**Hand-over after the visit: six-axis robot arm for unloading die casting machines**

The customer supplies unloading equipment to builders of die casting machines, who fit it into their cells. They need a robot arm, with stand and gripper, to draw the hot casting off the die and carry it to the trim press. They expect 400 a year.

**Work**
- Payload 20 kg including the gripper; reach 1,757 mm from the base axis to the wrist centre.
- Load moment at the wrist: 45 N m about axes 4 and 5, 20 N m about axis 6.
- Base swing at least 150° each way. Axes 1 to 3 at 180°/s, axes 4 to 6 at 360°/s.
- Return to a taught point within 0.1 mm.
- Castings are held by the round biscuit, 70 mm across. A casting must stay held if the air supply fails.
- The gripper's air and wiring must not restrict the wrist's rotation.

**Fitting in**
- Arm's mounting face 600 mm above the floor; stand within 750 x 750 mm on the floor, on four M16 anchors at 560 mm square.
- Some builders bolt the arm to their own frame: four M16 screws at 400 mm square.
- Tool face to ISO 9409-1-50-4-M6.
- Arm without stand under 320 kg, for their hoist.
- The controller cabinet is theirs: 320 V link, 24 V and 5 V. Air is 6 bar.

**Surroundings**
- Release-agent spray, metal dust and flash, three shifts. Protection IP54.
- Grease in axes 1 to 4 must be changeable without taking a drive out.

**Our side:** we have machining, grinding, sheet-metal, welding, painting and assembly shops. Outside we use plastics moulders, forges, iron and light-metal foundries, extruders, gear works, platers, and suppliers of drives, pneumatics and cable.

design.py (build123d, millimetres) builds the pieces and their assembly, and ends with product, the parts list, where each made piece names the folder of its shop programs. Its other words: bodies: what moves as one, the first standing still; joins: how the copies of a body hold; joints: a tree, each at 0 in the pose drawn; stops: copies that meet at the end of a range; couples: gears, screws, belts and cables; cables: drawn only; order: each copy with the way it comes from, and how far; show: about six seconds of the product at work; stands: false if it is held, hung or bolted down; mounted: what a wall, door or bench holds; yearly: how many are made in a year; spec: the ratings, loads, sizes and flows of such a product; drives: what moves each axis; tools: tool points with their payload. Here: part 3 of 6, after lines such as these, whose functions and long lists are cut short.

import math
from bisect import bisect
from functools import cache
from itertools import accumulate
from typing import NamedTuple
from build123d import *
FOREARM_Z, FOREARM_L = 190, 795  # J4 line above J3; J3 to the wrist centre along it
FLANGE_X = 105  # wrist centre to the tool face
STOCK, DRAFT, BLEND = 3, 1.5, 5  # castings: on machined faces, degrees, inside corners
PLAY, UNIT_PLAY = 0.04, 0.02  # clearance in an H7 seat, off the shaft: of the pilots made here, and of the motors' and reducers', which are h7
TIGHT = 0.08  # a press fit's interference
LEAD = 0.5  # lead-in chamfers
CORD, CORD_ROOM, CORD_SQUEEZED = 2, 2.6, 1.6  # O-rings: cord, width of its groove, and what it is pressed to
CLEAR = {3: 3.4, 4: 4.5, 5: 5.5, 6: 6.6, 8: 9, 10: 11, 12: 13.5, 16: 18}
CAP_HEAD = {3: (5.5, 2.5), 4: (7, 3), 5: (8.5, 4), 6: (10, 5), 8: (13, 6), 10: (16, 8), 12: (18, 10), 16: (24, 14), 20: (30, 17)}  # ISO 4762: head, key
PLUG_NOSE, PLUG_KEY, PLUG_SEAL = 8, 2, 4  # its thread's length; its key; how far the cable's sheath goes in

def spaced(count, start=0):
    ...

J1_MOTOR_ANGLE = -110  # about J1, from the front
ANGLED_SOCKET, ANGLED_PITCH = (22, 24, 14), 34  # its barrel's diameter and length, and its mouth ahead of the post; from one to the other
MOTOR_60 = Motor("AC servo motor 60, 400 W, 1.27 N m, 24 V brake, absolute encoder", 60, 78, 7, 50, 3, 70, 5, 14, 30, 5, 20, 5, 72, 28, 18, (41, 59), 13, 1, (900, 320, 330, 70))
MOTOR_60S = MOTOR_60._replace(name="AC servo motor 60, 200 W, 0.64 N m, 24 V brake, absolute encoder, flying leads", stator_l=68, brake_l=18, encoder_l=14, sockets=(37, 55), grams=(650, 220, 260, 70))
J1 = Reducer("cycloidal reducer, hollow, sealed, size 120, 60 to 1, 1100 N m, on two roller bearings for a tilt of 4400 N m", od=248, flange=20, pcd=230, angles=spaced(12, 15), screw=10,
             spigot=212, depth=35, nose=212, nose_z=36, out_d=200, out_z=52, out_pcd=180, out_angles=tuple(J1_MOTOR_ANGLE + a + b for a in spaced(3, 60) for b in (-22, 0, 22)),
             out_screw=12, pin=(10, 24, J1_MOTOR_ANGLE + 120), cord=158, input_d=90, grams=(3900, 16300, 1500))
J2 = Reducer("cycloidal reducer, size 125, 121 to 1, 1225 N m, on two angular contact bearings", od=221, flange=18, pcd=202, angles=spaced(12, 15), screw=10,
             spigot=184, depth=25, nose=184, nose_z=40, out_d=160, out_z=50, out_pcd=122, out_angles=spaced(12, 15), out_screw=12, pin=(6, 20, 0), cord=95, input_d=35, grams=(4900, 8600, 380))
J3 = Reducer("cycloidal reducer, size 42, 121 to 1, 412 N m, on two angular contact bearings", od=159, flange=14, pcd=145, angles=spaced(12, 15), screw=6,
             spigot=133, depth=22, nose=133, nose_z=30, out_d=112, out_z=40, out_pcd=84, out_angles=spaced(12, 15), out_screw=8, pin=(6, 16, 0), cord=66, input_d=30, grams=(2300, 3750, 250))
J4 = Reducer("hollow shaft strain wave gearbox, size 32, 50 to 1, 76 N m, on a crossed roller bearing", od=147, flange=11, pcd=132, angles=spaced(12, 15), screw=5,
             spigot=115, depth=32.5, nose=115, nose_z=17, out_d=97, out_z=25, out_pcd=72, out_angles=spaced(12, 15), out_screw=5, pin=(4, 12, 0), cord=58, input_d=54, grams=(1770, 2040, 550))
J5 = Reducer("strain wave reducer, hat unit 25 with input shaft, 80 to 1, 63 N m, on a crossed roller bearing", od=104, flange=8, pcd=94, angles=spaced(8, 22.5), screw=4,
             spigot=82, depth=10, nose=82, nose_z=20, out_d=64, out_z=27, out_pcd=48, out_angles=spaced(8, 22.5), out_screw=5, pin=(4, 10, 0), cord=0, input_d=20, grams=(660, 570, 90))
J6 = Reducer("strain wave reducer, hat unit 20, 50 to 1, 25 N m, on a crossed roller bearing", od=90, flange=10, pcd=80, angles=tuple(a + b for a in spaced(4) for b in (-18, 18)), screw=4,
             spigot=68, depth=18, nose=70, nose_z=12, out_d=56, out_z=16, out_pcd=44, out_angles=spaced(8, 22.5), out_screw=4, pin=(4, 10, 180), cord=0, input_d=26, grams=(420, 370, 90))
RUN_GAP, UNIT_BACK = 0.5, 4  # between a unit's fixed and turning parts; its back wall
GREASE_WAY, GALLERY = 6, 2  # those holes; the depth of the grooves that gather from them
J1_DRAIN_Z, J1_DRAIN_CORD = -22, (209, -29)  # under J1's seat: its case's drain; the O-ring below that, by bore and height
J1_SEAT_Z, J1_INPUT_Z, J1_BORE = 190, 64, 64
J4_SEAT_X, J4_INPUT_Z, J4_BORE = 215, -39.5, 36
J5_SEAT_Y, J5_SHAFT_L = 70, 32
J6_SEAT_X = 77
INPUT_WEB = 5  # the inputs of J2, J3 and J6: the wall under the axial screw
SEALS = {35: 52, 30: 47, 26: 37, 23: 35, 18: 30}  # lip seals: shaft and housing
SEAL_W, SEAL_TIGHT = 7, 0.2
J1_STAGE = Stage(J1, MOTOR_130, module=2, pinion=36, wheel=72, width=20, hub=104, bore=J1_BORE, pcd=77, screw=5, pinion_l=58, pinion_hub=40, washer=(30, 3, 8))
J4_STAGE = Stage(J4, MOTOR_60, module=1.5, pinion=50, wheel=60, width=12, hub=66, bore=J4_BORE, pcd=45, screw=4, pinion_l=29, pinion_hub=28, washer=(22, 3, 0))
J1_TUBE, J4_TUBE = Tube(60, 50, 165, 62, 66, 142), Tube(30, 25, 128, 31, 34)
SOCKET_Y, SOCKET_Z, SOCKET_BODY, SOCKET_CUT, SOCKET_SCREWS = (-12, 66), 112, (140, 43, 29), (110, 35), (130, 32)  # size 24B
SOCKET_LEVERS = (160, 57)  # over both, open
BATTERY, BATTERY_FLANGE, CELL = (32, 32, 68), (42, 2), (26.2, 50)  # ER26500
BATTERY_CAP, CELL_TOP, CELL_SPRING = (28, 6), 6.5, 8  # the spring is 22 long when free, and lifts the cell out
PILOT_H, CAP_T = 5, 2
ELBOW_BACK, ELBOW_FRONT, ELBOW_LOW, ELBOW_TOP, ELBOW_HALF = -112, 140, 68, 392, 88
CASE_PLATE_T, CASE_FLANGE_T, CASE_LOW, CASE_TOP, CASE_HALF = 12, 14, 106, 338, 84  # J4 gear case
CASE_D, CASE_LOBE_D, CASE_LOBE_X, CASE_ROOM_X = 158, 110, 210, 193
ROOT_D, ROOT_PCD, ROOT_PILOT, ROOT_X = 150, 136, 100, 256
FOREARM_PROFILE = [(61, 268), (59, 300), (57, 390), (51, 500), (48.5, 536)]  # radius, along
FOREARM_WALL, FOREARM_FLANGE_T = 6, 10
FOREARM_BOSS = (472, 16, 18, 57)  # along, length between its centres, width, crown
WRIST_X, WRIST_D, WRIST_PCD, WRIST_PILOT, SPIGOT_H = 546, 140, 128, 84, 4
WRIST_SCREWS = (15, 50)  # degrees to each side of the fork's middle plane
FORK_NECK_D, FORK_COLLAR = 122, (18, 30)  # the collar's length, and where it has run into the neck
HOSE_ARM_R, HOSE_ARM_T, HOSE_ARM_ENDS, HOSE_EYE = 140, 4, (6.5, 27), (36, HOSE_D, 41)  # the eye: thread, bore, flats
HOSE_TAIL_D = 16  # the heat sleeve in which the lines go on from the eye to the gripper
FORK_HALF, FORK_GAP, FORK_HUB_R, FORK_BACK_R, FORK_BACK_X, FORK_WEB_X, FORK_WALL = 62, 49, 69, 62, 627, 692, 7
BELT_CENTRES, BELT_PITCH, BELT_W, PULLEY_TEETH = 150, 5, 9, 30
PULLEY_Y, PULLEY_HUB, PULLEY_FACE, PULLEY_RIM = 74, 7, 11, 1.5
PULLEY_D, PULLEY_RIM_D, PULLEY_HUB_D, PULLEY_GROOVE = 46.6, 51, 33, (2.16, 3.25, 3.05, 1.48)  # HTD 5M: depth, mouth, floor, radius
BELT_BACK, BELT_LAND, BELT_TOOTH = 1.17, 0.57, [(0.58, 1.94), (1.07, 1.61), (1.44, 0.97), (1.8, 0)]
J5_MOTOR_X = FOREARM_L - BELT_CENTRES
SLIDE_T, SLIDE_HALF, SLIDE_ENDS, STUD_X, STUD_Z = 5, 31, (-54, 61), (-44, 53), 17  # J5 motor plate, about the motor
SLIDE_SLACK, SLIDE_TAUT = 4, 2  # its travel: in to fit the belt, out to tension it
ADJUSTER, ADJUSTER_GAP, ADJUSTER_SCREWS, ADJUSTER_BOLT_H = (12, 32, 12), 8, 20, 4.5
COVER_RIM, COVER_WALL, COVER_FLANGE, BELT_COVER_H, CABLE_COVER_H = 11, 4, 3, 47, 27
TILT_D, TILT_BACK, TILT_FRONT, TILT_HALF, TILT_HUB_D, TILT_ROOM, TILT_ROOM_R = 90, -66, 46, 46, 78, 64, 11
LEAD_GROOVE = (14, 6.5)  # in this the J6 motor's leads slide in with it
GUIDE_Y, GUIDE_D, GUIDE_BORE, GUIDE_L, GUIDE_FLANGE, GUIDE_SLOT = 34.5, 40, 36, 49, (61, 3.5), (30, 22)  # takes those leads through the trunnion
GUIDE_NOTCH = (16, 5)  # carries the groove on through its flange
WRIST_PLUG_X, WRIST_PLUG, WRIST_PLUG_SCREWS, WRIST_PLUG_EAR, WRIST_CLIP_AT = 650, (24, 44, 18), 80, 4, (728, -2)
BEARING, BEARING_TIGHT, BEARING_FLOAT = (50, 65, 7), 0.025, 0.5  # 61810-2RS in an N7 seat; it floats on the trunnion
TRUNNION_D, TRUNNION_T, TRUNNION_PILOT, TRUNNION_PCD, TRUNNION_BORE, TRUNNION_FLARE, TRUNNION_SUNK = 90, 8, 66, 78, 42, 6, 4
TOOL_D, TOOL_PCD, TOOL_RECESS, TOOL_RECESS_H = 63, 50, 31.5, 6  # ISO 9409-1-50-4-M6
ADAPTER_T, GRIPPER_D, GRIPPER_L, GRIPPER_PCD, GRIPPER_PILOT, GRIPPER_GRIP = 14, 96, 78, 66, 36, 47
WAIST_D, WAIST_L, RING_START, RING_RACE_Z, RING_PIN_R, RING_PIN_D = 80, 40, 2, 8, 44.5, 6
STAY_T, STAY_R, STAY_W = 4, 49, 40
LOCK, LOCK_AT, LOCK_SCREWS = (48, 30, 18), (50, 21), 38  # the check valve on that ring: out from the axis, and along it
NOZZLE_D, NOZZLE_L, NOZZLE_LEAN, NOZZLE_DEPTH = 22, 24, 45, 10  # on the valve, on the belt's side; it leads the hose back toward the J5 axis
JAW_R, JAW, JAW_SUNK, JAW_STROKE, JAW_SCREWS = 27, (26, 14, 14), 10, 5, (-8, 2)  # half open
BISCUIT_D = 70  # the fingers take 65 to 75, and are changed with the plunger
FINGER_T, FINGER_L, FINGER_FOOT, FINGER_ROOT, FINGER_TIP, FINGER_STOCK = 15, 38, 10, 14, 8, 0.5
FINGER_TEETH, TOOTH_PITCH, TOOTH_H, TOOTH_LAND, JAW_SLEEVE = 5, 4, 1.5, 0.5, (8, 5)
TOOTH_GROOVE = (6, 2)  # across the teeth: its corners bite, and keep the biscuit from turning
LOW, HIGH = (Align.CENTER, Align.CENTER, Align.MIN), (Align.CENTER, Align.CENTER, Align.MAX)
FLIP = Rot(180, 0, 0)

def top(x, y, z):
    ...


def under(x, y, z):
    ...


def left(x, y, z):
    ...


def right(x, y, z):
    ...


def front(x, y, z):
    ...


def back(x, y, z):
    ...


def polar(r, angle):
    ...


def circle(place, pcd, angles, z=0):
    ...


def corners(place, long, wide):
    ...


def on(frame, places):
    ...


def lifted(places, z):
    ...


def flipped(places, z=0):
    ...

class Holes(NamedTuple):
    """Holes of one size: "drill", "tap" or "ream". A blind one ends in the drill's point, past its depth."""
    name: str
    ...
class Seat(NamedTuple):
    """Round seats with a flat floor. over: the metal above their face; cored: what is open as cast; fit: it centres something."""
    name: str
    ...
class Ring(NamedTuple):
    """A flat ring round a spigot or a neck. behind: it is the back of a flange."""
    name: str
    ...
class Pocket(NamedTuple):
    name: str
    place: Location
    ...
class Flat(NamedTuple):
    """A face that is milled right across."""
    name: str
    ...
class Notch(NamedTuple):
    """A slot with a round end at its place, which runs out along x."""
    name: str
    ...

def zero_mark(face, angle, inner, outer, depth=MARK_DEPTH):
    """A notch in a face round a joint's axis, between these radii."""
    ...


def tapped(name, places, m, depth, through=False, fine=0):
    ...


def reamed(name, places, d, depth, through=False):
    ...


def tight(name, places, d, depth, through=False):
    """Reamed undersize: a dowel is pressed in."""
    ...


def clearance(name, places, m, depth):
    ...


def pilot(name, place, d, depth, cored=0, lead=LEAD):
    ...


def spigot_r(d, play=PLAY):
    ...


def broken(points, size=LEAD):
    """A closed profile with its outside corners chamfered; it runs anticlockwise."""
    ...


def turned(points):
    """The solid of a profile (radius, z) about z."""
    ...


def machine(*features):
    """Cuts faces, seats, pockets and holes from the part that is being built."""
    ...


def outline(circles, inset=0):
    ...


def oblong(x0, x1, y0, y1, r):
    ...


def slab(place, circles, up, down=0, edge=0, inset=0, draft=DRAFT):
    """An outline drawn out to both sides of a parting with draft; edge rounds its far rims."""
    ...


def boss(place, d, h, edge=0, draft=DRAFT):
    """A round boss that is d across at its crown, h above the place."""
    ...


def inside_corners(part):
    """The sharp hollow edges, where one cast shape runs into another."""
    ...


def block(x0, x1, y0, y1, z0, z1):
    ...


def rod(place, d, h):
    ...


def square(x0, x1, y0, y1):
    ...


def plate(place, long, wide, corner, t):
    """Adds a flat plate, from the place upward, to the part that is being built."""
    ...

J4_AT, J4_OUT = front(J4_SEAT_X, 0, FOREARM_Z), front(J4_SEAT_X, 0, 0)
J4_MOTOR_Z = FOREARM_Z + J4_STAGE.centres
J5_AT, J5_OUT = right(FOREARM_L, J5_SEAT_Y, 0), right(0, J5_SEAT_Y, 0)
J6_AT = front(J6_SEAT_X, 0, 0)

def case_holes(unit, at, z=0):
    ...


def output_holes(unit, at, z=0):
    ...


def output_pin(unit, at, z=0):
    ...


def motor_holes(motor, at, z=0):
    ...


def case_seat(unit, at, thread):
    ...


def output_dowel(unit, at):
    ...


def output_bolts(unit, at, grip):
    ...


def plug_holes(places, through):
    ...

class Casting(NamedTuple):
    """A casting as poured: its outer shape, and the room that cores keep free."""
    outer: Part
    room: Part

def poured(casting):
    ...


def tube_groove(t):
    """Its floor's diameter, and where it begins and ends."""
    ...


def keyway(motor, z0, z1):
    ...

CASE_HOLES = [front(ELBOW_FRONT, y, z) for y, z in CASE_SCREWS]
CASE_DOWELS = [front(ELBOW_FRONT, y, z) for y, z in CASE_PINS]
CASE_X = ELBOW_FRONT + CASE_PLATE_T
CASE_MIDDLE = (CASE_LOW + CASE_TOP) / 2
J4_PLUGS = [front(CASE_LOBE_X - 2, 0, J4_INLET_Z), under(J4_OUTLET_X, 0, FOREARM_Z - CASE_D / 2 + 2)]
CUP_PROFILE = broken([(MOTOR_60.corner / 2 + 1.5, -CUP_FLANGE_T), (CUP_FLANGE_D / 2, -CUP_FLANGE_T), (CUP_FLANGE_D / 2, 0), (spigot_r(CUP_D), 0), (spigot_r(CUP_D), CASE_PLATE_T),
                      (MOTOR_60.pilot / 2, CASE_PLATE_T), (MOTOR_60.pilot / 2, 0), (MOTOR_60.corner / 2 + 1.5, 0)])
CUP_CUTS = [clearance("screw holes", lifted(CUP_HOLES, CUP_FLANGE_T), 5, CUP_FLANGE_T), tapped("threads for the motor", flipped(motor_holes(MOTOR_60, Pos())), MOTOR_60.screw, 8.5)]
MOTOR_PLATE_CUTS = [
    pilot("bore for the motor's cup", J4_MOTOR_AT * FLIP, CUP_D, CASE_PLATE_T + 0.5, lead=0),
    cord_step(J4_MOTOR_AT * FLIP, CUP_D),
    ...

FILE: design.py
GEAR_CASE_CUTS = [
    Flat("joint face", back(CASE_X, 0, CASE_MIDDLE), CASE_TOP - CASE_LOW + 4, 2 * CASE_HALF + 4),
    reamed("holes for the dowels", flipped(CASE_DOWELS, CASE_PLATE_T), 8, 9.5),
    clearance("screw holes", flipped(CASE_HOLES, CASE_PLATE_T), 8, CASE_FLANGE_T + 2),
    Seat("seat for the reducer", [J4_AT], CASE_D + 4, over=STOCK, cored=J4.spigot - 2 * STOCK),
    *case_seat(J4, J4_AT, 15.5),
    Seat("seats for the screws", lifted(CASE_HOLES, CASE_PLATE_T + CASE_FLANGE_T), 16, over=BLEND + 2),
    Seat("seats for the grease plugs", J4_PLUGS, 18, over=8),
    zero_mark(J4_AT, 0, CASE_D / 2 - 0.5, CASE_D / 2, 8),
    plug_holes(J4_PLUGS[:1], CASE_LOBE_X - 2 - CASE_ROOM_X),
    plug_holes(J4_PLUGS[1:], (CASE_D - J4.spigot) / 2 + STOCK),
]


def motor_plate_blank():
    with BuildPart() as blank:
        plate(front(ELBOW_FRONT, 0, CASE_MIDDLE), CASE_TOP - CASE_LOW, 2 * CASE_HALF, 14, CASE_PLATE_T)
    return blank.part


def make_j4_motor_plate():
    with BuildPart() as motor_plate:
        add(motor_plate_blank())
        machine(*MOTOR_PLATE_CUTS)
    return motor_plate.part


def make_j4_motor_cup():
    with BuildPart() as cup:
        add(turned(CUP_PROFILE))
        machine(*CUP_CUTS)
    return cup.part


@cache
def gear_case_casting():
    low = CASE_X - STOCK
    with BuildPart() as outer:
        add(slab(front(low, 0, 0), oblong(-CASE_TOP, -CASE_LOW, -CASE_HALF, CASE_HALF, 14), STOCK + CASE_FLANGE_T + 2, edge=2))
        add([boss(front(low, 0, FOREARM_Z), CASE_D, J4_SEAT_X + STOCK - low), boss(front(low, 0, J4_MOTOR_Z), CASE_LOBE_D, CASE_LOBE_X - low, edge=8)])
        fillet(inside_corners(outer.part), BLEND)
    with BuildPart() as room:
        add(rod(front(low - 1, 0, FOREARM_Z), J4.spigot - 2 * STOCK, J4_SEAT_X + STOCK - low + 2))
        add(boss(front(low - 1, 0, J4_MOTOR_Z), CASE_LOBE_D - 18, CASE_ROOM_X - low + 1, edge=4))
    return Casting(outer.part, room.part)


def make_j4_gear_case():
    with BuildPart() as case:
        poured(gear_case_casting())
        machine(*GEAR_CASE_CUTS)
    return case.part


# ======== Forearm. Turned pieces have their axis on z

ROOT_AT, WRIST_AT = front(ROOT_X, 0, 0), front(WRIST_X, 0, 0)
ROOT_BACK = J4_SEAT_X + J4.out_z - PILOT_H - ROOT_X
ROOT_ANGLES = spaced(8, 22.5)
WRIST_ANGLES = tuple(half + side * a for half in spaced(2) for side in (1, -1) for a in WRIST_SCREWS)
OUTPUT_FLANGE_PROFILE = broken([(J4.out_d / 2, ROOT_BACK), (ROOT_D / 2, ROOT_BACK), (ROOT_D / 2, 0), (spigot_r(ROOT_PILOT, 2 * PLAY), 0), (spigot_r(ROOT_PILOT, 2 * PLAY), SPIGOT_H),
                                (J4_TUBE.seat / 2, SPIGOT_H), (J4_TUBE.seat / 2, ROOT_BACK + PILOT_H), (J4.out_d / 2, ROOT_BACK + PILOT_H)])
OUTPUT_FLANGE_GRIP = SPIGOT_H - ROOT_BACK - PILOT_H
OUTPUT_FLANGE_CUTS = [output_bolts(J4, Pos(0, 0, J4_SEAT_X - ROOT_X), OUTPUT_FLANGE_GRIP), output_dowel(J4, Pos(0, 0, J4_SEAT_X - ROOT_X)),
                      tapped("threads for the forearm", circle(Pos(), ROOT_PCD, ROOT_ANGLES), 6, 16), tight("hole for the forearm's dowel", circle(Pos(), ROOT_PCD, [0]), 6, 10.5),
                      zero_mark(under(0, 0, ROOT_BACK), 0, ROOT_D / 2 - 0.5, ROOT_D / 2, 6)]
FOREARM_CUTS = [
    Seat("root face", [ROOT_AT * FLIP], ROOT_D + 4, over=STOCK, cored=ROOT_PILOT - 2 * STOCK),
    pilot("pilot for the output flange", ROOT_AT * FLIP, ROOT_PILOT, SPIGOT_H + 1, ROOT_PILOT - 2 * STOCK),
    Ring("back of the root flange", ROOT_AT * Pos(0, 0, FOREARM_FLANGE_T), ROOT_PCD - 12, ROOT_D + 2, 5, True),
    clearance("holes for the root screws", flipped(circle(ROOT_AT, ROOT_PCD, ROOT_ANGLES)), 6, FOREARM_FLANGE_T),
    reamed("hole for the root dowel", flipped(circle(ROOT_AT, ROOT_PCD, [0])), 6, 6.5),
    Seat("spigot's end", [WRIST_AT * Pos(0, 0, SPIGOT_H)], WRIST_D + 4, over=STOCK, cored=WRIST_PILOT - 12),
    Ring("wrist face and spigot", WRIST_AT, 2 * spigot_r(WRIST_PILOT), WRIST_D + 4, SPIGOT_H),
    Ring("back of the wrist flange", WRIST_AT * Pos(0, 0, -FOREARM_FLANGE_T) * FLIP, WRIST_PCD - 20, WRIST_D + 2, 5, True),
    clearance("holes for the wrist screws", circle(WRIST_AT, WRIST_PCD, WRIST_ANGLES), 5, FOREARM_FLANGE_T),
    tight("hole for the wrist dowel", circle(WRIST_AT, WRIST_PCD, [0]), 5, 6.5),
]


def make_j4_output_flange():
    with BuildPart() as flange:
        add(turned(OUTPUT_FLANGE_PROFILE))
        machine(*OUTPUT_FLANGE_CUTS)
    return flange.part


@cache
def forearm_casting():
    start, end = ROOT_X - STOCK, WRIST_X + SPIGOT_H + STOCK
    first, last = FOREARM_PROFILE[0], FOREARM_PROFILE[-1]
    skin = [(x, r) for r, x in [(first[0], first[1] + 1), *FOREARM_PROFILE[1:-1], (last[0], last[1] - 3)]]
    bore = [(x + way * 6, r - FOREARM_WALL) for (x, r), way in zip(skin, (1, 0, 0, 0, -1))]
    lips = (ROOT_PILOT / 2 - STOCK, WRIST_PILOT / 2 - 6)
    with BuildPart() as outer:
        with BuildSketch():
            with BuildLine():
                Spline(*skin)
                Polyline(skin[0], (first[1] - 1, ROOT_D / 2), (start, ROOT_D / 2), (start, 0), (end, 0), (end, WRIST_D / 2), (last[1] - 1, WRIST_D / 2), skin[-1])
            make_face()
        revolve(axis=Axis.X)
        fillet(inside_corners(outer.part), 3)
        along, long, wide, crown = FOREARM_BOSS
        add(slab(under(along, 0, 10 - crown), [(0, -long / 2, wide / 2), (0, long / 2, wide / 2)], 10, edge=2, draft=8))
        fillet(inside_corners(outer.part), 2)
        add(slab(Pos(), oblong(start, end, -ROOT_D, ROOT_D, 10), ROOT_D, ROOT_D, draft=1), mode=Mode.INTERSECT)
    with BuildPart() as room:
        with BuildSketch():
            with BuildLine():
                Spline(*bore)
                Polyline(bore[0], (first[1] - 2, lips[0]), (start - 1, lips[0]), (start - 1, 0), (end + 1, 0), (end + 1, lips[1]), (last[1], lips[1]), bore[-1])
            make_face()
        revolve(axis=Axis.X)
    return Casting(outer.part, room.part)


def make_forearm_tube():
    with BuildPart() as tube:
        poured(forearm_casting())
        machine(*FOREARM_CUTS)
    return tube.part


HOSE_ARM_ON = WRIST_AT * Pos(0, 0, -FOREARM_FLANGE_T - HOSE_ARM_T) * Rot(0, 0, sum(WRIST_SCREWS) / 2)
HOSE_EYE_ON = HOSE_ARM_ON * top(HOSE_ARM_R, 0, HOSE_ARM_T)


def make_hose_arm():
    (x, y), (foot, head) = polar(WRIST_PCD / 2, (WRIST_SCREWS[1] - WRIST_SCREWS[0]) / 2), HOSE_ARM_ENDS
    with BuildPart() as arm:
        extrude(outline([(x, -y, foot), (HOSE_ARM_R, 0, head), (x, y, foot)]), amount=HOSE_ARM_T, dir=(0, 0, 1))
        machine(clearance("screw holes", [top(x, side * y, HOSE_ARM_T) for side in (1, -1)], 5, HOSE_ARM_T), Holes("hole for the eye", [top(HOSE_ARM_R, 0, HOSE_ARM_T)], HOSE_EYE[0] + 0.5, HOSE_ARM_T))
    return arm.part


# ======== Wrist

FORK = [(FORK_BACK_X, 0, FORK_BACK_R), (FOREARM_L, 0, FORK_HUB_R)]
FORK_SIDES = [left(0, FORK_HALF, 0), right(0, -FORK_HALF, 0)]
COVER_SCREWS = [Pos(x + u, v) for (x, _, r), angles in zip(FORK, ((95, 150, 210, 265), (-90, -30, 30, 90))) for u, v in (polar(r - COVER_RIM / 2, a) for a in angles)]
COVER_SCREWS += [Pos((FORK_BACK_X + FOREARM_L) / 2, side * ((FORK_BACK_R + FORK_HUB_R - COVER_RIM) / 2)) for side in (1, -1)]
SLIDE_ON = left(J5_MOTOR_X, FORK_HALF, 0)
STUDS = [SLIDE_ON * Pos(x, side * STUD_Z) for x in STUD_X for side in (1, -1)]
ADJUSTER_ON = SLIDE_ON * Pos(SLIDE_ENDS[1] + ADJUSTER_GAP + ADJUSTER[0] / 2, 0)
TRUNNION_AT = right(FOREARM_L, -FORK_HALF, 0)
WRIST_PLUG_ON, WRIST_CLIP_ON = FORK_SIDES[1] * Pos(WRIST_PLUG_X, 0), FORK_SIDES[1] * Pos(*WRIST_CLIP_AT) * Rot(0, 0, -90)
WRIST_PLUG_HOLES = circle(Pos(), WRIST_PLUG_SCREWS, spaced(2, 90))
FORK_SPAN = (FOREARM_L + FORK_HUB_R + WRIST_X) / 2, FOREARM_L + FORK_HUB_R - WRIST_X + 14, 2 * FORK_HUB_R + 8

FORK_CUTS = [
    *[Flat("side face", side * Pos(FORK_SPAN[0], 0), *FORK_SPAN[1:]) for side in FORK_SIDES[::-1]],
    pilot("bore for the J5 reducer", J5_AT * Pos(0, 0, J5.flange) * FLIP, J5.nose, FORK_HALF - FORK_GAP + 1, J5.nose - 2 * STOCK),
    tapped("threads for the J5 reducer", flipped(case_holes(J5, J5_AT, J5.flange)), J5.screw, 9),
    tapped("threads for the studs", STUDS, 5, 8),
    tapped("threads for the adjuster", circle(ADJUSTER_ON, ADJUSTER_SCREWS, spaced(2, 90)), 4, 9),
    Seat("rough bore for the trunnion", [TRUNNION_AT], TRUNNION_PILOT - 0.5, FORK_HALF - FORK_GAP + 1, cored=TRUNNION_PILOT - 2 * STOCK, lead=0.8),
    pilot("bore for the trunnion, in line with the reducer's", left(FOREARM_L, -FORK_GAP, 0), TRUNNION_PILOT, FORK_HALF - FORK_GAP + 0.5, TRUNNION_PILOT - 0.5, lead=0),
    tapped("threads for the trunnion", circle(TRUNNION_AT, TRUNNION_PCD, spaced(6, 30)), 4, 9),
    tapped("threads for the connector", on(WRIST_PLUG_ON, WRIST_PLUG_HOLES), 4, FORK_WALL + 1, True),
    tapped("thread for the clip", [WRIST_CLIP_ON], 6, 7.5),
    zero_mark(TRUNNION_AT, 0, FORK_HUB_R - 0.5, FORK_HUB_R + 1, FORK_HALF - FORK_GAP + 0.5),
    tapped("threads for the covers", [side * screw for side in FORK_SIDES for screw in COVER_SCREWS], 4, 7),
    Seat("face for the forearm", [WRIST_AT * FLIP], WRIST_D + 4, over=STOCK, cored=WRIST_PILOT - 8),
    pilot("pilot for the forearm", WRIST_AT * FLIP, WRIST_PILOT, SPIGOT_H + 1, WRIST_PILOT - 8),
    tapped("threads for the wrist screws", flipped(circle(WRIST_AT, WRIST_PCD, WRIST_ANGLES)), 5, 12.5),
    reamed("hole for the wrist dowel", flipped(circle(WRIST_AT, WRIST_PCD, [0])), 5, 10.5),
]


@cache
def fork_casting():
    middle, side = right(0, 0, 0), FORK_HALF + STOCK
    web, window = FORK_WEB_X - J5_MOTOR_X, MOTOR_60.frame / 2 + 3
    with BuildPart() as outer:
        add(slab(middle, FORK, side, side, inset=-FORK_HALF * math.tan(math.radians(DRAFT))))
        neck, length = FORK_NECK_D / 2, FORK_BACK_X - WRIST_X - 13
        add(WRIST_AT * turned([(0, -STOCK), (WRIST_D / 2, -STOCK), (WRIST_D / 2, FORK_COLLAR[0]), (neck, FORK_COLLAR[1]), (neck, length), (0, length)]))
        add(slab(middle, oblong(WRIST_X - STOCK, FOREARM_L + WRIST_D, -WRIST_D, WRIST_D, 10), side, side, draft=1), mode=Mode.INTERSECT)
    with BuildPart() as room:
        with BuildSketch(Plane.XZ):  # the gap, in which the tilt housing swings past the web
            with BuildLine():
                x, z = polar(web + FORK_WALL, 45)
                nose, rim, end = J5_MOTOR_X + x, FORK_HUB_R + 6, FOREARM_L + FORK_HUB_R + 6
                ThreePointArc((nose, z), (FORK_WEB_X + FORK_WALL, 0), (nose, -z))
                Polyline((nose, -z), (nose + z - rim, -rim), (end, -rim), (end, rim), (nose + z - rim, rim), (nose, z))
            make_face()
        extrude(amount=FORK_GAP, both=True)
        add([rod(left(FOREARM_L, 0, 0), J5.nose - 2 * STOCK, side + 1), rod(right(FOREARM_L, 0, 0), TRUNNION_PILOT - 2 * STOCK, side + 1)])
        add(slab(middle, [(FORK_BACK_X - 8, 0, web - 2), (J5_MOTOR_X, 0, web)], FORK_HALF - FORK_WALL, FORK_GAP, edge=4, draft=0))
        add(slab(middle, oblong(J5_MOTOR_X - window - 4, J5_MOTOR_X + window + 2, -window, window, 10), 0, side + 1, draft=0))
        add(slab(middle, oblong(FORK_BACK_X - 38, J5_MOTOR_X + window + 2, -window, window, 14), side + 1, 0, draft=0))
        add(rod(front(WRIST_X - STOCK - 1, 0, 0), WRIST_PILOT - 8, 60))
    return Casting(outer.part, room.part)


def make_wrist_fork():
    with BuildPart() as fork:
        poured(fork_casting())
        machine(*FORK_CUTS)
    return fork.part


# The side covers, the J5 reducer's flange and the joints of forearm and J6 drive are laid in liquid gasket, which is not drawn
COVER_CUTS = [Flat("sealing face", under(FORK_SPAN[0], 0, 0), *FORK_SPAN[1:], 2), clearance("screw holes", flipped(COVER_SCREWS), 4, COVER_FLANGE + 2),
              Seat("seats for the screws", lifted(COVER_SCREWS, COVER_FLANGE), 8.5, over=STOCK)]


@cache
def cover_casting(high):
    parting = top(0, 0, -2)
    with BuildPart() as outer:
        add(slab(parting, FORK, COVER_FLANGE + 3.5))
        add(slab(parting, FORK, high + 2, edge=high / 2, inset=COVER_RIM))
        fillet(inside_corners(outer.part), 2)
    return Casting(outer.part, slab(top(0, 0, -3), FORK, high - COVER_WALL + 3, edge=high / 2 - COVER_WALL, inset=COVER_RIM + COVER_WALL))


def make_side_cover(high):
    with BuildPart() as cover:
        poured(cover_casting(high))
        machine(*COVER_CUTS)
    return cover.part


SLIDE_THREADS = [tapped("threads for the motor", motor_holes(MOTOR_60, Pos(), SLIDE_T), MOTOR_60.screw, SLIDE_T, True)]
ADJUSTER_CUTS = [clearance("screw holes", circle(Pos(), ADJUSTER_SCREWS, spaced(2, 90), ADJUSTER[2]), 4, ADJUSTER[2]),
                 tapped("thread for the bolt", [front(ADJUSTER[0] / 2, 0, ADJUSTER_BOLT_H)], 4, ADJUSTER[0], True)]


def slide_blank():
    with BuildPart() as blank:
        plate(Pos(sum(SLIDE_ENDS) / 2, 0), SLIDE_ENDS[1] - SLIDE_ENDS[0], 2 * SLIDE_HALF, 8, SLIDE_T)
        with BuildSketch():
            Circle(MOTOR_60.pilot / 2 + 0.2)
            with Locations(*[(x + (SLIDE_TAUT - SLIDE_SLACK) / 2, side * STUD_Z) for x in STUD_X for side in (1, -1)]):
                SlotCenterToCenter(SLIDE_SLACK + SLIDE_TAUT, CLEAR[5])
        extrude(amount=SLIDE_T, mode=Mode.SUBTRACT)
    return blank.part


def make_j5_motor_slide():
    with BuildPart() as slide:
        add(slide_blank())
        machine(*SLIDE_THREADS)
    return slide.part


def make_belt_adjuster():
    with BuildPart() as adjuster:
        Box(*ADJUSTER, align=LOW)
        machine(*ADJUSTER_CUTS)
    return adjuster.part


TRUNNION_END, TRUNNION_SHOULDER, TRUNNION_R = TILT_HALF - FORK_HALF - BEARING[2], TILT_HALF - FORK_HALF + BEARING_FLOAT, (BEARING[0] - 0.02) / 2
TRUNNION_PROFILE = broken([(TRUNNION_BORE / 2, TRUNNION_END), (TRUNNION_R, TRUNNION_END), (TRUNNION_R, TRUNNION_SHOULDER), (TRUNNION_R + 2, TRUNNION_SHOULDER), (TRUNNION_R + 2, TRUNNION_SHOULDER + 2),
                           (spigot_r(TRUNNION_PILOT), TRUNNION_SHOULDER + 2), (spigot_r(TRUNNION_PILOT), 0), (TRUNNION_D / 2, 0), (TRUNNION_D / 2, TRUNNION_T),
                           (TRUNNION_BORE / 2 + TRUNNION_FLARE, TRUNNION_T), (TRUNNION_BORE / 2, TRUNNION_T - TRUNNION_FLARE)])
TRUNNION_CUTS = [clearance("screw holes", circle(Pos(), TRUNNION_PCD, spaced(6, 30), TRUNNION_T), 4, TRUNNION_T), Seat("counterbores", circle(Pos(), TRUNNION_PCD, spaced(6, 30), TRUNNION_T), 8, TRUNNION_SUNK)]


def make_j5_trunnion():
    with BuildPart() as trunnion:
        add(turned(TRUNNION_PROFILE))
        machine(*TRUNNION_CUTS)
    return trunnion.part


GUIDE_ON = right(0, -GUIDE_Y, 0) * Rot(0, 0, 90)
GUIDE_PROFILE = broken([(GUIDE_BORE / 2, 0), ((GUIDE_FLANGE[0] + TIGHT) / 2, 0), ((GUIDE_FLANGE[0] + TIGHT) / 2, GUIDE_FLANGE[1]), (GUIDE_D / 2, GUIDE_FLANGE[1]), (GUIDE_D / 2, GUIDE_L), (GUIDE_BORE / 2, GUIDE_L)])
GUIDE_CUTS = [Pocket("way out for the leads", top(GUIDE_BORE / 2, 0, GUIDE_L), GUIDE_SLOT[0], GUIDE_SLOT[0], 6, GUIDE_SLOT[1]),
              Notch("way in for the leads", FLIP * Rot(0, 0, 90), GUIDE_FLANGE[0] / 2 + GUIDE_NOTCH[0], *GUIDE_NOTCH)]


def make_j6_lead_guide():
    with BuildPart() as guide:
        add(turned(GUIDE_PROFILE))
        machine(*GUIDE_CUTS)
    return guide.part


TILT_MOUTH = front(TILT_FRONT, 0, 0)
TILT_GRIP = J5_SEAT_Y - J5.out_z - TILT_ROOM / 2 - J5.out_screw
TILT_CUTS = [
    Seat("hub faces", [left(0, TILT_HALF, 0), right(0, -TILT_HALF, 0)], TILT_HUB_D + 4, over=STOCK),
    pilot("pilot for the J5 output", left(0, TILT_HALF, 0), J5.out_d, TILT_HALF - J5_SEAT_Y + J5.out_z),
    output_bolts(J5, J5_OUT, TILT_GRIP + J5.out_screw),
    output_dowel(J5, J5_OUT),
    Seat("way to the screws", [right(0, -TILT_HALF, 0)], GUIDE_FLANGE[0] - 2, TILT_HALF - TILT_ROOM / 2 + TILT_ROOM_R / 2, cored=BEARING[1] - 10),
    pilot("seat for the lead guide", right(0, -TILT_HALF, 0), GUIDE_FLANGE[0], TILT_HALF - GUIDE_Y, GUIDE_FLANGE[0] - 2, lead=0),
    pilot("seat for the bearing", right(0, -TILT_HALF, 0), BEARING[1] - BEARING_TIGHT, BEARING[2], GUIDE_FLANGE[0]),
    Seat("counterbores for the output's screws", output_holes(J5, J5_OUT, TILT_GRIP), 10, over=J5.out_screw + 5),
    Seat("face for the motor flange", [TILT_MOUTH], TILT_D + 4, over=STOCK, cored=TILT_ROOM),
    tapped("threads for the J6 drive", case_holes(J6, TILT_MOUTH), J6.screw, 11),
    tight("holes for the dowels", circle(TILT_MOUTH, J6.pcd, spaced(2)), 4, 6.5),
]


@cache
def tilt_casting():
    r, half = TILT_D / 2, TILT_ROOM / 2
    with BuildPart() as outer:
        with BuildSketch() as section_:
            Polygon((TILT_BACK, 0), (TILT_FRONT + STOCK, 0), (TILT_FRONT + STOCK, r), (TILT_BACK, r), align=None)
            fillet(section_.vertices().group_by(Axis.Y)[-1].sort_by(Axis.X)[0], 10)
        revolve(axis=Axis.X)
        add(rod(left(0, -TILT_HALF - STOCK, 0), TILT_HUB_D, 2 * (TILT_HALF + STOCK)))
        fillet(inside_corners(outer.part), 3)
        add(slab(Pos(), oblong(TILT_BACK, TILT_FRONT + STOCK, -TILT_HALF - STOCK, TILT_HALF + STOCK, 1.5), TILT_D / 2 + 1, TILT_D / 2 + 1, draft=1), mode=Mode.INTERSECT)
    with BuildPart() as room:
        add(slab(back(TILT_FRONT + STOCK + 1, 0, 0), oblong(-half, half, -half, half, TILT_ROOM_R), TILT_FRONT + STOCK - TILT_BACK - 7, edge=3, draft=0))
        add(slab(back(TILT_FRONT + STOCK + 1, 0, 0), oblong(-LEAD_GROOVE[0] / 2, LEAD_GROOVE[0] / 2, -half - LEAD_GROOVE[1], 0, 4), TILT_FRONT, draft=0))
        add(rod(right(0, 0, 0), BEARING[1] - 10, TILT_HALF + STOCK + 1))
    return Casting(outer.part, room.part)


def make_tilt_housing():
    with BuildPart() as housing:
        poured(tilt_casting())
        machine(*TILT_CUTS)
    return housing.part


J6_FLANGE_T = J6_SEAT_X - TILT_FRONT
MOTOR_FLANGE_PROFILE = broken([(MOTOR_60S.pilot / 2, 0), (TILT_D / 2, 0), (TILT_D / 2, J6_FLANGE_T), (J6.spigot / 2, J6_FLANGE_T), (J6.spigot / 2, J6_FLANGE_T - J6.depth - 0.5),
                               (MOTOR_60S.pilot / 2, J6_FLANGE_T - J6.depth - 0.5)])
MOTOR_FLANGE_CUTS = [clearance("holes for the case screws", flipped(case_holes(J6, Pos())), J6.screw, J6_FLANGE_T), tapped("threads for the motor", flipped(motor_holes(MOTOR_60S, Pos())), MOTOR_60S.screw, 8.5),
                     reamed("holes for the dowels", flipped(circle(Pos(), J6.pcd, spaced(2))), 4, 6.5),
                     zero_mark(top(0, 0, J6_FLANGE_T), -90, TILT_D / 2 - 0.5, TILT_D / 2, 12)]  # for J5 and J6


def make_j6_motor_flange():
    with BuildPart() as flange:
        add(turned(MOTOR_FLANGE_PROFILE))
        machine(*MOTOR_FLANGE_CUTS)
    return flange.part


# ======== Tool flange, ISO 9409-1-50-4-M6, and gripper; z = 0 is the tool face

TOOL_AT = front(FLANGE_X, 0, 0)
TOOL_T = FLANGE_X - J6_SEAT_X - J6.out_z
TOOL_OUT = Pos(0, 0, J6_SEAT_X - FLANGE_X)
TOOL_HOLES, TOOL_PIN = circle(Pos(), TOOL_PCD, spaced(4, 45)), circle(Pos(), TOOL_PCD, [0])
TOOL_PROFILE = broken([(0, -TOOL_T), (J6.out_d / 2, -TOOL_T), (J6.out_d / 2, -TOOL_T - 3), (TOOL_D / 2, -TOOL_T - 3), (TOOL_D / 2, 0), (TOOL_RECESS / 2, 0), (TOOL_RECESS / 2, -TOOL_RECESS_H), (0, -TOOL_RECESS_H)])
TOOL_SUNK = 5
TOOL_CUTS = [clearance("holes for the output's screws", output_holes(J6, TOOL_OUT, TOOL_T), J6.out_screw, TOOL_T), Seat("counterbores", output_holes(J6, TOOL_OUT, TOOL_T), 8, TOOL_SUNK),
             tapped("threads for the tool", TOOL_HOLES, 6, TOOL_T, True), reamed("hole for the tool's dowel", TOOL_PIN, 6, 6.5), output_dowel(J6, TOOL_OUT),
             zero_mark(Pos(), -90, TOOL_D / 2 - 0.5, TOOL_D / 2, 6)]
ADAPTER_SUNK, ADAPTER_SPIGOT = 7, 3
GRIPPER_HOLES, GRIPPER_PIN = circle(Pos(0, 0, ADAPTER_T), GRIPPER_PCD, spaced(3, 60)), circle(Pos(0, 0, ADAPTER_T), GRIPPER_PCD, [0])
ADAPTER_PROFILE = broken([(0, 1 - TOOL_RECESS_H), (spigot_r(TOOL_RECESS), 1 - TOOL_RECESS_H), (spigot_r(TOOL_RECESS), 0), (WAIST_D / 2, 0), (WAIST_D / 2, ADAPTER_T),
                          (spigot_r(GRIPPER_PILOT), ADAPTER_T), (spigot_r(GRIPPER_PILOT), ADAPTER_T + ADAPTER_SPIGOT), (0, ADAPTER_T + ADAPTER_SPIGOT)])
ADAPTER_CUTS = [clearance("holes for the flange's screws", lifted(TOOL_HOLES, ADAPTER_T), 6, ADAPTER_T), Seat("counterbores", lifted(TOOL_HOLES, ADAPTER_T), 11, ADAPTER_SUNK),
                tapped("threads for the gripper", GRIPPER_HOLES, 6, ADAPTER_T, True), tight("hole for the tool's dowel", flipped(TOOL_PIN), 6, 6.5),
                tight("hole for the gripper's dowel", GRIPPER_PIN, 6, 6.5)]
FINGER_HOLES = [Pos(x, 0) for x in JAW_SCREWS]
FINGER_CUTS = [Flat("foot", FLIP, 2 * JAW[0], FINGER_T + 4, FINGER_STOCK), clearance("screw holes", flipped(FINGER_HOLES), 5, FINGER_FOOT),
               reamed("seats for the sleeves", flipped(FINGER_HOLES), JAW_SLEEVE[0], JAW_SLEEVE[1] / 2 + 0.5),
               Notch("groove across the teeth", back(BISCUIT_D / 2 - JAW_R, 0, FINGER_L - FINGER_TEETH * TOOTH_PITCH), FINGER_TEETH * TOOTH_PITCH + TOOTH_GROOVE[0], *TOOTH_GROOVE)]
STAY_ON, RING_AT = J6_AT * Pos(0, 0, J6.flange), TOOL_AT * Pos(0, 0, ADAPTER_T)


def make_tool_flange():
    with BuildPart() as flange:
        add(turned(TOOL_PROFILE))
        machine(*TOOL_CUTS)
    return flange.part


def make_gripper_adapter():
    with BuildPart() as adapter:
        add(turned(ADAPTER_PROFILE))
        machine(*ADAPTER_CUTS)
    return adapter.part


def make_ring_stay():
    with BuildPart() as stay:
        with BuildSketch() as shape:
            Circle(STAY_R)
            Circle(J6.nose / 2 + RUN_GAP, mode=Mode.SUBTRACT)
            Rectangle(STAY_R + 1, STAY_W, align=(Align.MIN, Align.CENTER), mode=Mode.INTERSECT)
            fillet([v for v in shape.vertices() if abs(v.Y) > 1], 2)
        extrude(amount=STAY_T)
        machine(clearance("screw holes", case_holes(J6, Pos(), STAY_T)[:2], J6.screw, STAY_T), Notch("slot for the pin", top(RING_PIN_R, 0, STAY_T), RING_PIN_D, RING_PIN_D + 0.3, STAY_T))
    return stay.part


def finger_blank():
    """Its saw teeth lean toward the gripper, and bite into the hot biscuit."""
    grip, toe = BISCUIT_D / 2 - JAW_R, -JAW[0] / 2 - 2
    root, heel = grip + TOOTH_H, grip + FINGER_ROOT
    gullets = [FINGER_L - TOOTH_PITCH * (k + 1) for k in range(FINGER_TEETH)]
    saw = [corner for z in gullets for corner in ((grip, z + 2 * TOOTH_LAND), (grip, z + TOOTH_LAND), (root, z))]
    with BuildPart() as blank:
        with BuildSketch(Plane.XZ) as shape:
            Polygon((toe, -FINGER_STOCK), (heel, -FINGER_STOCK), (heel, FINGER_FOOT), (grip + FINGER_TIP, FINGER_L), (root, FINGER_L), *saw, (root, FINGER_FOOT), (toe, FINGER_FOOT), align=None)
            fillet([v for v in shape.vertices() if v.Y > 0 and (v.X > root + 1 or v.Y < gullets[-1] - 1)], 1.5)
            fillet([v for v in shape.vertices() if abs(v.X - root) < 0.01 and gullets[-1] - 1 < v.Y < FINGER_L - 1], 0.5)
        extrude(amount=FINGER_T / 2, both=True)
    return blank.part


def make_finger():
    with BuildPart() as finger:
        add(finger_blank())
        machine(*FINGER_CUTS)
    return finger.part


# ======== Bought drives: their outsides. A motor's origin is on its flange's face, its sockets on x


def hexagon(place, flats, h, mode=Mode.ADD):
    with BuildSketch(Plane(place)) as shape:
        RegularPolygon(flats / 2, 6, major_radius=False)
    extrude(shape.sketch, amount=h, mode=mode)


def plug_key(c, play=0):
    return block(c.thread / 2 - 1.5 * PLUG_KEY - play, c.thread / 2 - PLUG_KEY / 2 + play, -PLUG_KEY / 2 - play, PLUG_KEY / 2 + play, -PLUG_NOSE, play - PLUG_NOSE / 2)


def round_socket(c, mouth):
    """Sinks a keyed socket into the part that is being built."""
    add(mouth * (rod(FLIP, c.thread, PLUG_NOSE) - plug_key(c)), mode=Mode.SUBTRACT)


def socket_thread(c, mouth):
    return tapped("thread for a plug", [mouth], c.thread, PLUG_NOSE, fine=1)


def angled_mouth(m, which):
    return top(m.frame / 2 + m.socket_h, ANGLED_PITCH * (0.5 - which), ANGLED_SOCKET[2] - m.sockets[which])


def motor_body(m, start, end, bore):
    """Adds a length of the motor's case, with the keyed sockets that stand on it."""
    with BuildSketch(Plane.XY.offset(-start)) as case:
        Rectangle(m.frame, m.frame)
        Circle(m.corner / 2, mode=Mode.INTERSECT)
        with PolarLocations(m.pcd, 4, 45):
            SlotCenterToCenter(m.pcd, CAP_HEAD[m.screw][0] + m.frame / 10, mode=Mode.SUBTRACT)
        Circle(bore / 2, mode=Mode.SUBTRACT)
    extrude(case.sketch, amount=start - end)
    for which, behind in enumerate(m.sockets):
        if start < behind < end and m.angled:
            mouth = angled_mouth(m, which)
            add([rod(mouth * back(0, 0, -ANGLED_SOCKET[2]), m.socket_d, m.socket_h + 1), rod(mouth * FLIP, *ANGLED_SOCKET[:2])])
            round_socket(m.angled[which], mouth)
        elif start < behind < end:
            mouth = front(m.frame / 2 + m.socket_h, 0, -behind)
            add(rod(mouth * FLIP, m.socket_d, m.socket_h + 1))
            add(rod(mouth * FLIP, m.socket_d - 4, 2) + mouth * block(0, m.socket_d / 2 - 1, -1, 1, -2, 0), mode=Mode.SUBTRACT)


@cache
def make_motor_stator(m):
    with BuildPart() as stator:
        with BuildSketch():
            Rectangle(m.frame, m.frame)
            Circle(m.corner / 2, mode=Mode.INTERSECT)
        extrude(amount=-m.flange)
        add(turned([(0, 0), (spigot_r(m.pilot, UNIT_PLAY), 0), (spigot_r(m.pilot, UNIT_PLAY), m.pilot_h - LEAD), (m.pilot / 2 - LEAD, m.pilot_h), (0, m.pilot_h)]))
        Hole(m.collar / 2 + RUN_GAP)
        machine(clearance("screw holes", motor_holes(m, Pos()), m.screw, m.flange), Seat("seat for a lip seal", [top(0, 0, m.pilot_h)], SEALS[m.collar], SEAL_W))
        motor_body(m, m.flange, m.stator_l, m.frame / 2 + 2 * RUN_GAP)
    return stator.part


@cache
def make_motor_brake(m):
    with BuildPart() as brake:
        motor_body(m, m.stator_l, m.stator_l + m.brake_l, m.shaft + 2 * RUN_GAP)
    return brake.part


@cache
def make_motor_encoder(m):
    start = m.stator_l + m.brake_l
    with BuildPart() as encoder:
        motor_body(m, start, start + m.encoder_l, m.shaft + 2 * RUN_GAP)
        add(rod(top(0, 0, -start - m.encoder_l), m.shaft + 2, m.encoder_l / 3))
    return encoder.part


def key_place(m, end):
    """The floor of the key's seat in a shaft that ends at this z."""
    return front((m.shaft - m.key - 1) / 2, 0, end - m.key_l / 2 - 1.5)


def key_seat(place, m):
    with BuildSketch(Plane(place)) as seat:
        SlotOverall(m.key_l, m.key)
    extrude(seat.sketch, amount=m.key, mode=Mode.SUBTRACT)


@cache
def make_motor_rotor(m):
    r, collar, core, tail = (m.shaft - 0.02) / 2, m.collar / 2, m.frame / 4, -m.stator_l - m.brake_l - m.encoder_l / 2
    with BuildPart() as rotor:
        add(turned([(0, tail), (r, tail), (r, RUN_GAP - m.stator_l), (core, RUN_GAP - m.stator_l), (core, -m.flange - RUN_GAP), (collar, -m.flange - RUN_GAP), (collar, m.shoulder),
                    (r, m.shoulder), (r, m.shaft_l - LEAD), (r - LEAD, m.shaft_l), (0, m.shaft_l)]))
        key_seat(key_place(m, m.shaft_l), m)
        machine(tapped("thread in the shaft's end", [top(0, 0, m.shaft_l)], m.end_screw, 3 * m.end_screw))
    return rotor.part


def race(r, z, gap=0):
    """Where the bearing lies that holds a unit's parts together."""
    return [(r + gap, z - 2 - gap), (r + 2 + gap, z - 2 - gap), (r + 2 + gap, z + 2 + gap), (r + gap, z + 2 + gap)]


def unit_back(u):
    return -u.depth + (0 if u is J1 else UNIT_BACK)


def unit_threads(u):
    return [] if u is J1 else [tapped("output threads", output_holes(u, Pos()), u.out_screw, 2 * u.out_screw + 2)]


def way_circle(u):
    return (u.input_d + u.cord) / 2


def grease_ways(u):
    """The holes along a cycloidal reducer; those of J1 turn outward at its drain."""
    mouths = circle(Rot(0, 0, J1_MOTOR_ANGLE), way_circle(u), spaced(3), u.out_z)
    if u is not J1:
        return [Holes("grease ways", mouths, GREASE_WAY, u.out_z + u.depth)]
    rim = [Rot(0, 0, a) * front(u.out_d / 2, 0, J1_DRAIN_Z) for a in spaced(3, J1_MOTOR_ANGLE)]
    return [Holes("grease ways", mouths, GREASE_WAY + 2, u.out_z - J1_DRAIN_Z + GREASE_WAY / 2 + 1), Holes("ways to the drain", rim, GREASE_WAY, (u.out_d - way_circle(u)) / 2)]


def drain_groove(d):
    return turned(square(d / 2 - GALLERY, d / 2, J1_DRAIN_Z - GREASE_WAY / 2 - 1, J1_DRAIN_Z + GREASE_WAY))


def make_reducer_case(u):
    bore, hole, spigot, nose = u.out_d / 2 + RUN_GAP, u.input_d / 2 + RUN_GAP, spigot_r(u.spigot, UNIT_PLAY), spigot_r(u.nose, UNIT_PLAY)
    rear = [(bore, -u.depth)] if u is J1 else [(bore, unit_back(u)), (hole, unit_back(u)), (hole, -u.depth)]
    with BuildPart() as case:
        add(turned(broken([*rear, (spigot, -u.depth), (spigot, 0), (u.od / 2, 0), (u.od / 2, u.flange), (nose, u.flange), (nose, u.nose_z), (bore, u.nose_z)])))
        add(turned(race(u.out_d / 2, u.nose_z / 2 + 1, RUN_GAP)), mode=Mode.SUBTRACT)
        machine(clearance("screw holes", case_holes(u, Pos(), u.flange), u.screw, u.flange))
        if u is J1:
            cord, high = J1_DRAIN_CORD
            add([drain_groove(u.spigot), turned(square(cord / 2, u.spigot / 2, high - CORD_ROOM, high))], mode=Mode.SUBTRACT)
            machine(Holes("drain", [right(0, -u.spigot / 2, J1_DRAIN_Z)], GREASE_WAY, (u.spigot - u.out_d) / 2))
        if u in (J2, J3):
            machine(*grease_ways(u))
    return case.part


def make_reducer_output(u):
    r, hole, low = spigot_r(u.out_d, UNIT_PLAY), u.input_d / 2 + RUN_GAP, unit_back(u) + RUN_GAP * (u is not J1)
    sealed = tube_groove(J1_TUBE)[0] / 2 + CORD_SQUEEZED
    inside = [(hole, 0), (sealed + 1, 0), (sealed, -3), (sealed, low)] if u is J1 else [(hole, low)]
    with BuildPart() as output:
        add(turned([*inside, (r, low), *race(r, u.nose_z / 2 + 1), (r, u.out_z - LEAD), (r - LEAD, u.out_z), (hole, u.out_z)]))
        if u in (J1, J4, J5):
            add(turned(race(u.input_d / 2, 12, RUN_GAP)), mode=Mode.SUBTRACT)
        if u.cord:
            add(turned(square(u.cord / 2, u.cord / 2 + CORD_ROOM, u.out_z - CORD_SQUEEZED, u.out_z)), mode=Mode.SUBTRACT)
        machine(*unit_threads(u), reamed("dowel hole", output_pin(u, Pos()), u.pin[0], u.pin[1] / 2))
        if u is J1:
            add(drain_groove(u.out_d), mode=Mode.SUBTRACT)
            machine(clearance("screw holes", output_holes(u, Pos()), u.out_screw, u.out_z + u.depth), *grease_ways(u))
        if u in (J2, J3):
            machine(Seat("room behind the gearing", [under(0, 0, low)], u.cord, GALLERY), *grease_ways(u))
    return output.part


GEAR_SEAT = {J1_STAGE: top(0, 0, J1_INPUT_Z), J4_STAGE: under(0, 0, J4_INPUT_Z) * Rot(0, 0, 180)}  # on the hollow inputs


def sleeve_threads(s):
    return tapped("threads for the centre gear", circle(GEAR_SEAT[s], s.pcd, spaced(6)), s.screw, 14)


def make_hollow_input(s, low, high):
    r = spigot_r(s.unit.input_d, UNIT_PLAY)
    with BuildPart() as sleeve:
        add(turned([(s.bore / 2, low), (r, low), *race(r, 12), (r, high), (s.bore / 2, high)]))
        machine(sleeve_threads(s))
    return sleeve.part


def web_top(m):
    return m.shaft_l + 1 + INPUT_WEB


def make_keyed_input(u, m, beyond):
    """The input that sits on a motor's shaft, in the motor's frame."""
    r, bore, screw, head = u.input_d / 2, m.shaft / 2, CLEAR[m.end_screw] / 2, CAP_HEAD[m.end_screw][0] / 2 + 1
    end = [(r, web_top(m) + beyond), (head, web_top(m) + beyond), (head, web_top(m))] if beyond else [(r, web_top(m))]
    with BuildPart() as gear:
        add(turned(broken([(bore, m.shoulder), (r, m.shoulder), *end, (0, web_top(m)), (0, m.shaft_l + 1), (bore, m.shaft_l + 1)])))
        Hole(screw)
        add(keyway(m, m.shoulder, m.shaft_l + 1), mode=Mode.SUBTRACT)
    return gear.part


J5_SHAFT_KEY = FLIP * key_place(MOTOR_60, J5_SHAFT_L + 1)


def make_j5_input():
    r, shaft, shoulder = J5.input_d / 2, (MOTOR_60.shaft - 0.02) / 2, -J5.depth - 1
    with BuildPart() as generator:
        add(turned([(0, -J5_SHAFT_L - 1), (shaft - LEAD, -J5_SHAFT_L - 1), (shaft, LEAD - J5_SHAFT_L - 1), (shaft, shoulder), (r, shoulder), *race(r, 12), (r, 20), (0, 20)]))
        key_seat(J5_SHAFT_KEY, MOTOR_60)
    return generator.part


PULLEY_SET_SCREW = front(MOTOR_60.shaft / 2 + MOTOR_60.key / 2 - 0.5 + 6, 0, PULLEY_HUB / 2)


@cache
def make_pulley(rim):
    """The motor's pulley guides the belt between two rims; the reducer's has none, so that the belt slides on from the side."""
    deep, mouth, floor, radius = PULLEY_GROOVE
    wide = PULLEY_FACE + 2 * PULLEY_RIM
    with BuildSketch() as groove:
        Polygon((0.3, mouth / 2), (-deep, floor / 2), (-deep, -floor / 2), (0.3, -mouth / 2), align=None)
        fillet(groove.vertices().sort_by(Axis.X)[:2], radius)
    with BuildPart() as pulley:
        Cylinder(PULLEY_HUB_D / 2, PULLEY_HUB, align=LOW)
        with BuildSketch(Plane.XY.offset(PULLEY_HUB + rim)):
            Circle(PULLEY_D / 2)
            with PolarLocations(PULLEY_D / 2, PULLEY_TEETH):
                add(groove.sketch, mode=Mode.SUBTRACT)
        extrude(amount=wide - 2 * rim)
        if rim:
            with Locations((0, 0, PULLEY_HUB), (0, 0, PULLEY_HUB + wide - rim)):
                Cylinder(PULLEY_RIM_D / 2, rim, align=LOW)
        Hole(MOTOR_60.shaft / 2)
        add([keyway(MOTOR_60, 0, 30), rod(front(0, 0, PULLEY_HUB / 2), 4, PULLEY_HUB_D / 2 + 1)], mode=Mode.SUBTRACT)
    return pulley.part


def belt_point(s, out):
    """The point s along the belt's pitch line, from the top of the motor's pulley, and this far outside it."""
    wrap = PULLEY_TEETH * BELT_PITCH / 2
    r = wrap / math.pi
    lap, s = divmod(s, BELT_CENTRES + wrap)
    turn = (s - BELT_CENTRES) / r
    x, y = (s, r + out) if s < BELT_CENTRES else (BELT_CENTRES + (r + out) * math.sin(turn), (r + out) * math.cos(turn))
    return (BELT_CENTRES - x, -y) if lap else (x, y)


def make_belt():
    half = [(along, -BELT_LAND - deep) for along, deep in BELT_TOOTH]
    tooth = [(-along, out) for along, out in half[::-1]] + half
    with BuildPart() as belt:
        with BuildSketch():
            with Locations((BELT_CENTRES / 2, 0)):
                SlotCenterToCenter(BELT_CENTRES, PULLEY_TEETH * BELT_PITCH / math.pi + 2 * BELT_BACK)
            Polygon(*[belt_point((k + 0.5) * BELT_PITCH + along, out) for k in range(PULLEY_TEETH + 2 * BELT_CENTRES // BELT_PITCH) for along, out in tooth][::-1], align=None, mode=Mode.SUBTRACT)
        extrude(amount=BELT_W / 2, both=True)
    return belt.part


def make_bearing_ring(outer):
    bore, od, wide = BEARING
    pitch = (bore + od) / 4
    with BuildPart() as ring:
        add(turned(broken(square(pitch + 1.2, od / 2, 0, wide) if outer else square(bore / 2, pitch - 1.2, 0, wide), 0.3)))
        with Locations((0, 0, wide / 2)):
            Torus(pitch, 1.95, mode=Mode.SUBTRACT)
    return ring.part


def make_bearing_balls():
    pitch = (BEARING[0] + BEARING[1]) / 4
    with BuildPart() as balls:
        add(turned(square(pitch - 0.65, pitch + 0.65, BEARING[2] / 2 - 0.75, BEARING[2] / 2 + 2.25)))
        with Locations((0, 0, BEARING[2] / 2)), PolarLocations(pitch, 28):
            Sphere(1.875)
    return balls.part


LOCK_ON = left(0, *LOCK_AT)
LOCK_HOLES = circle(Pos(), LOCK_SCREWS, spaced(2))
RING_THREADS = [tapped("threads for the check valve", on(LOCK_ON, LOCK_HOLES), 4, 8)]
HOSE_PORT = Pos(0, 0, LOCK[2]) * Rot(-NOZZLE_LEAN, 0, 0) * Pos(0, 0, NOZZLE_L)

def make_feed_ring():
    pin = RING_AT.position.X + RING_START - STAY_ON.position.X - RUN_GAP
    with BuildPart() as ring:  # its two air grooves, their seals and the switch that reads the piston's ring magnet are not drawn
        plate(LOCK_ON * FLIP, *LOCK[:2], 3, LOCK_AT[0] - WAIST_D / 2 - 1)
        add([turned(broken(square(WAIST_D / 2 + RUN_GAP, GRIPPER_D / 2, RING_START, WAIST_L - RUN_GAP))), rod(under(RING_PIN_R, 0, RING_START + 1), RING_PIN_D, pin + 1)])
        chamfer(ring.edges().sort_by(Axis.Z)[0], LEAD)
        add(turned(race(WAIST_D / 2, RING_RACE_Z, RUN_GAP)), mode=Mode.SUBTRACT)
        machine(*RING_THREADS)
    return ring.part


def make_check_valve():
    with BuildPart() as valve:
        plate(Pos(), *LOCK[:2], 3, LOCK[2])
        with Locations((0, 0, LOCK[2])):
            Sphere(NOZZLE_D / 2 + 1)
        add(rod(HOSE_PORT * FLIP, NOZZLE_D, NOZZLE_L))
        machine(Seat("socket for the hose", [HOSE_PORT], HOSE_TAIL_D, NOZZLE_DEPTH, lead=LEAD), clearance("screw holes", lifted(LOCK_HOLES, LOCK[2]), 4, LOCK[2]))
    return valve.part


def make_gripper_body():
    long, wide, waist = JAW[0] + JAW_STROKE, JAW[1] + 0.1, WAIST_D / 2
    with BuildPart() as gripper:
        add(turned(broken([(GRIPPER_PILOT / 2, 0), (waist, 0), *race(waist, RING_RACE_Z), (waist, WAIST_L), (GRIPPER_D / 2, WAIST_L), (GRIPPER_D / 2, GRIPPER_L), (0, GRIPPER_L),
                           (0, ADAPTER_SPIGOT + 1), (GRIPPER_PILOT / 2, ADAPTER_SPIGOT + 1)], 1)))
        with Locations((0, 0, GRIPPER_L - JAW_SUNK)), PolarLocations(JAW_R, 3):
            Box(long, wide, JAW_SUNK, align=LOW, mode=Mode.SUBTRACT)
            Box(long, wide + 4, 4.1, align=LOW, mode=Mode.SUBTRACT)
        machine(clearance("screw holes", lifted(GRIPPER_HOLES, GRIPPER_L - ADAPTER_T), 6, GRIPPER_L), Seat("counterbores", lifted(GRIPPER_HOLES, GRIPPER_L - ADAPTER_T), 11, GRIPPER_L - GRIPPER_GRIP),
                reamed("dowel hole", flipped(GRIPPER_PIN, -ADAPTER_T), 6, 6.5))
    return gripper.part


JAW_THREADS = [tapped("threads for the finger", lifted(FINGER_HOLES, JAW[2] - JAW_SLEEVE[1] / 2), 5, JAW[2] - JAW_SLEEVE[1] / 2, True)]


@cache
def make_gripper_jaw():
    with BuildPart() as jaw:
        Box(*JAW, align=LOW)
        Box(JAW[0], JAW[1] + 4, 4, align=LOW)
        machine(*JAW_THREADS, Seat("seats for the sleeves", lifted(FINGER_HOLES, JAW[2]), JAW_SLEEVE[0], JAW_SLEEVE[1] / 2))
    return jaw.part




@cache
def make_socket():
    long, wide, high = SOCKET_BODY
    with BuildPart() as socket:
        plate(Pos(), long, wide, 3, 4)
        plate(Pos(), long - 24, wide, 5, high)
        plate(Pos(0, 0, -16), SOCKET_CUT[0] - 2, SOCKET_CUT[1] - 2, 3, 16)
        with BuildSketch(Plane.XY.offset(10)):  # the two levers, swung open
            RectangleRounded(*SOCKET_LEVERS, 5)
            Rectangle(SOCKET_LEVERS[0] - 10, wide + 5, mode=Mode.SUBTRACT)
            Rectangle(long / 2 - 16, SOCKET_LEVERS[1], mode=Mode.SUBTRACT)
        extrude(amount=12)
        add([rod(left(side * long / 4, -wide / 2 - 4, 16), 7, wide + 8) for side in (1, -1)])
        machine(Pocket("mouth", top(0, 0, high), long - 32, wide - 8, 3, 14), Pocket("key", top(20, wide / 2 - 4, high), 8, 4, 1, 14), clearance("screw holes", corners(top(0, 0, 4), *SOCKET_SCREWS), 4, 4))
    return socket.part


def make_battery_box():
    with BuildPart() as box:
        plate(FLIP, BATTERY_FLANGE[0], BATTERY_FLANGE[0], 6, BATTERY_FLANGE[1])
        plate(FLIP, *BATTERY[:2], 6, BATTERY[2])
        floor = CELL_TOP + CELL[1] + CELL_SPRING
        machine(Seat("room for the cell", [Pos()], CELL[0] + 0.4, floor), Seat("thread for the cap", [Pos()], BATTERY_CAP[0], BATTERY_CAP[1]))
        add(Pos(0, 0, -floor) * turned([(8, 0), (9, 0), (4, CELL_SPRING), (3, CELL_SPRING)]))  # the conical spring
    return box.part


def make_battery_cap():
    with BuildPart() as cap:
        Cylinder(BATTERY_CAP[0] / 2, BATTERY_CAP[1], align=HIGH)
        Cylinder(4, CELL_TOP, align=HIGH)  # its contact
        Box(18, 2.5, 2.5, align=HIGH, mode=Mode.SUBTRACT)
    return cap.part


def make_cell():
    with BuildPart() as cell:
        add(turned(broken(square(0, CELL[0] / 2, CELL_TOP, CELL_TOP + CELL[1]), 1)))
    return cell.part
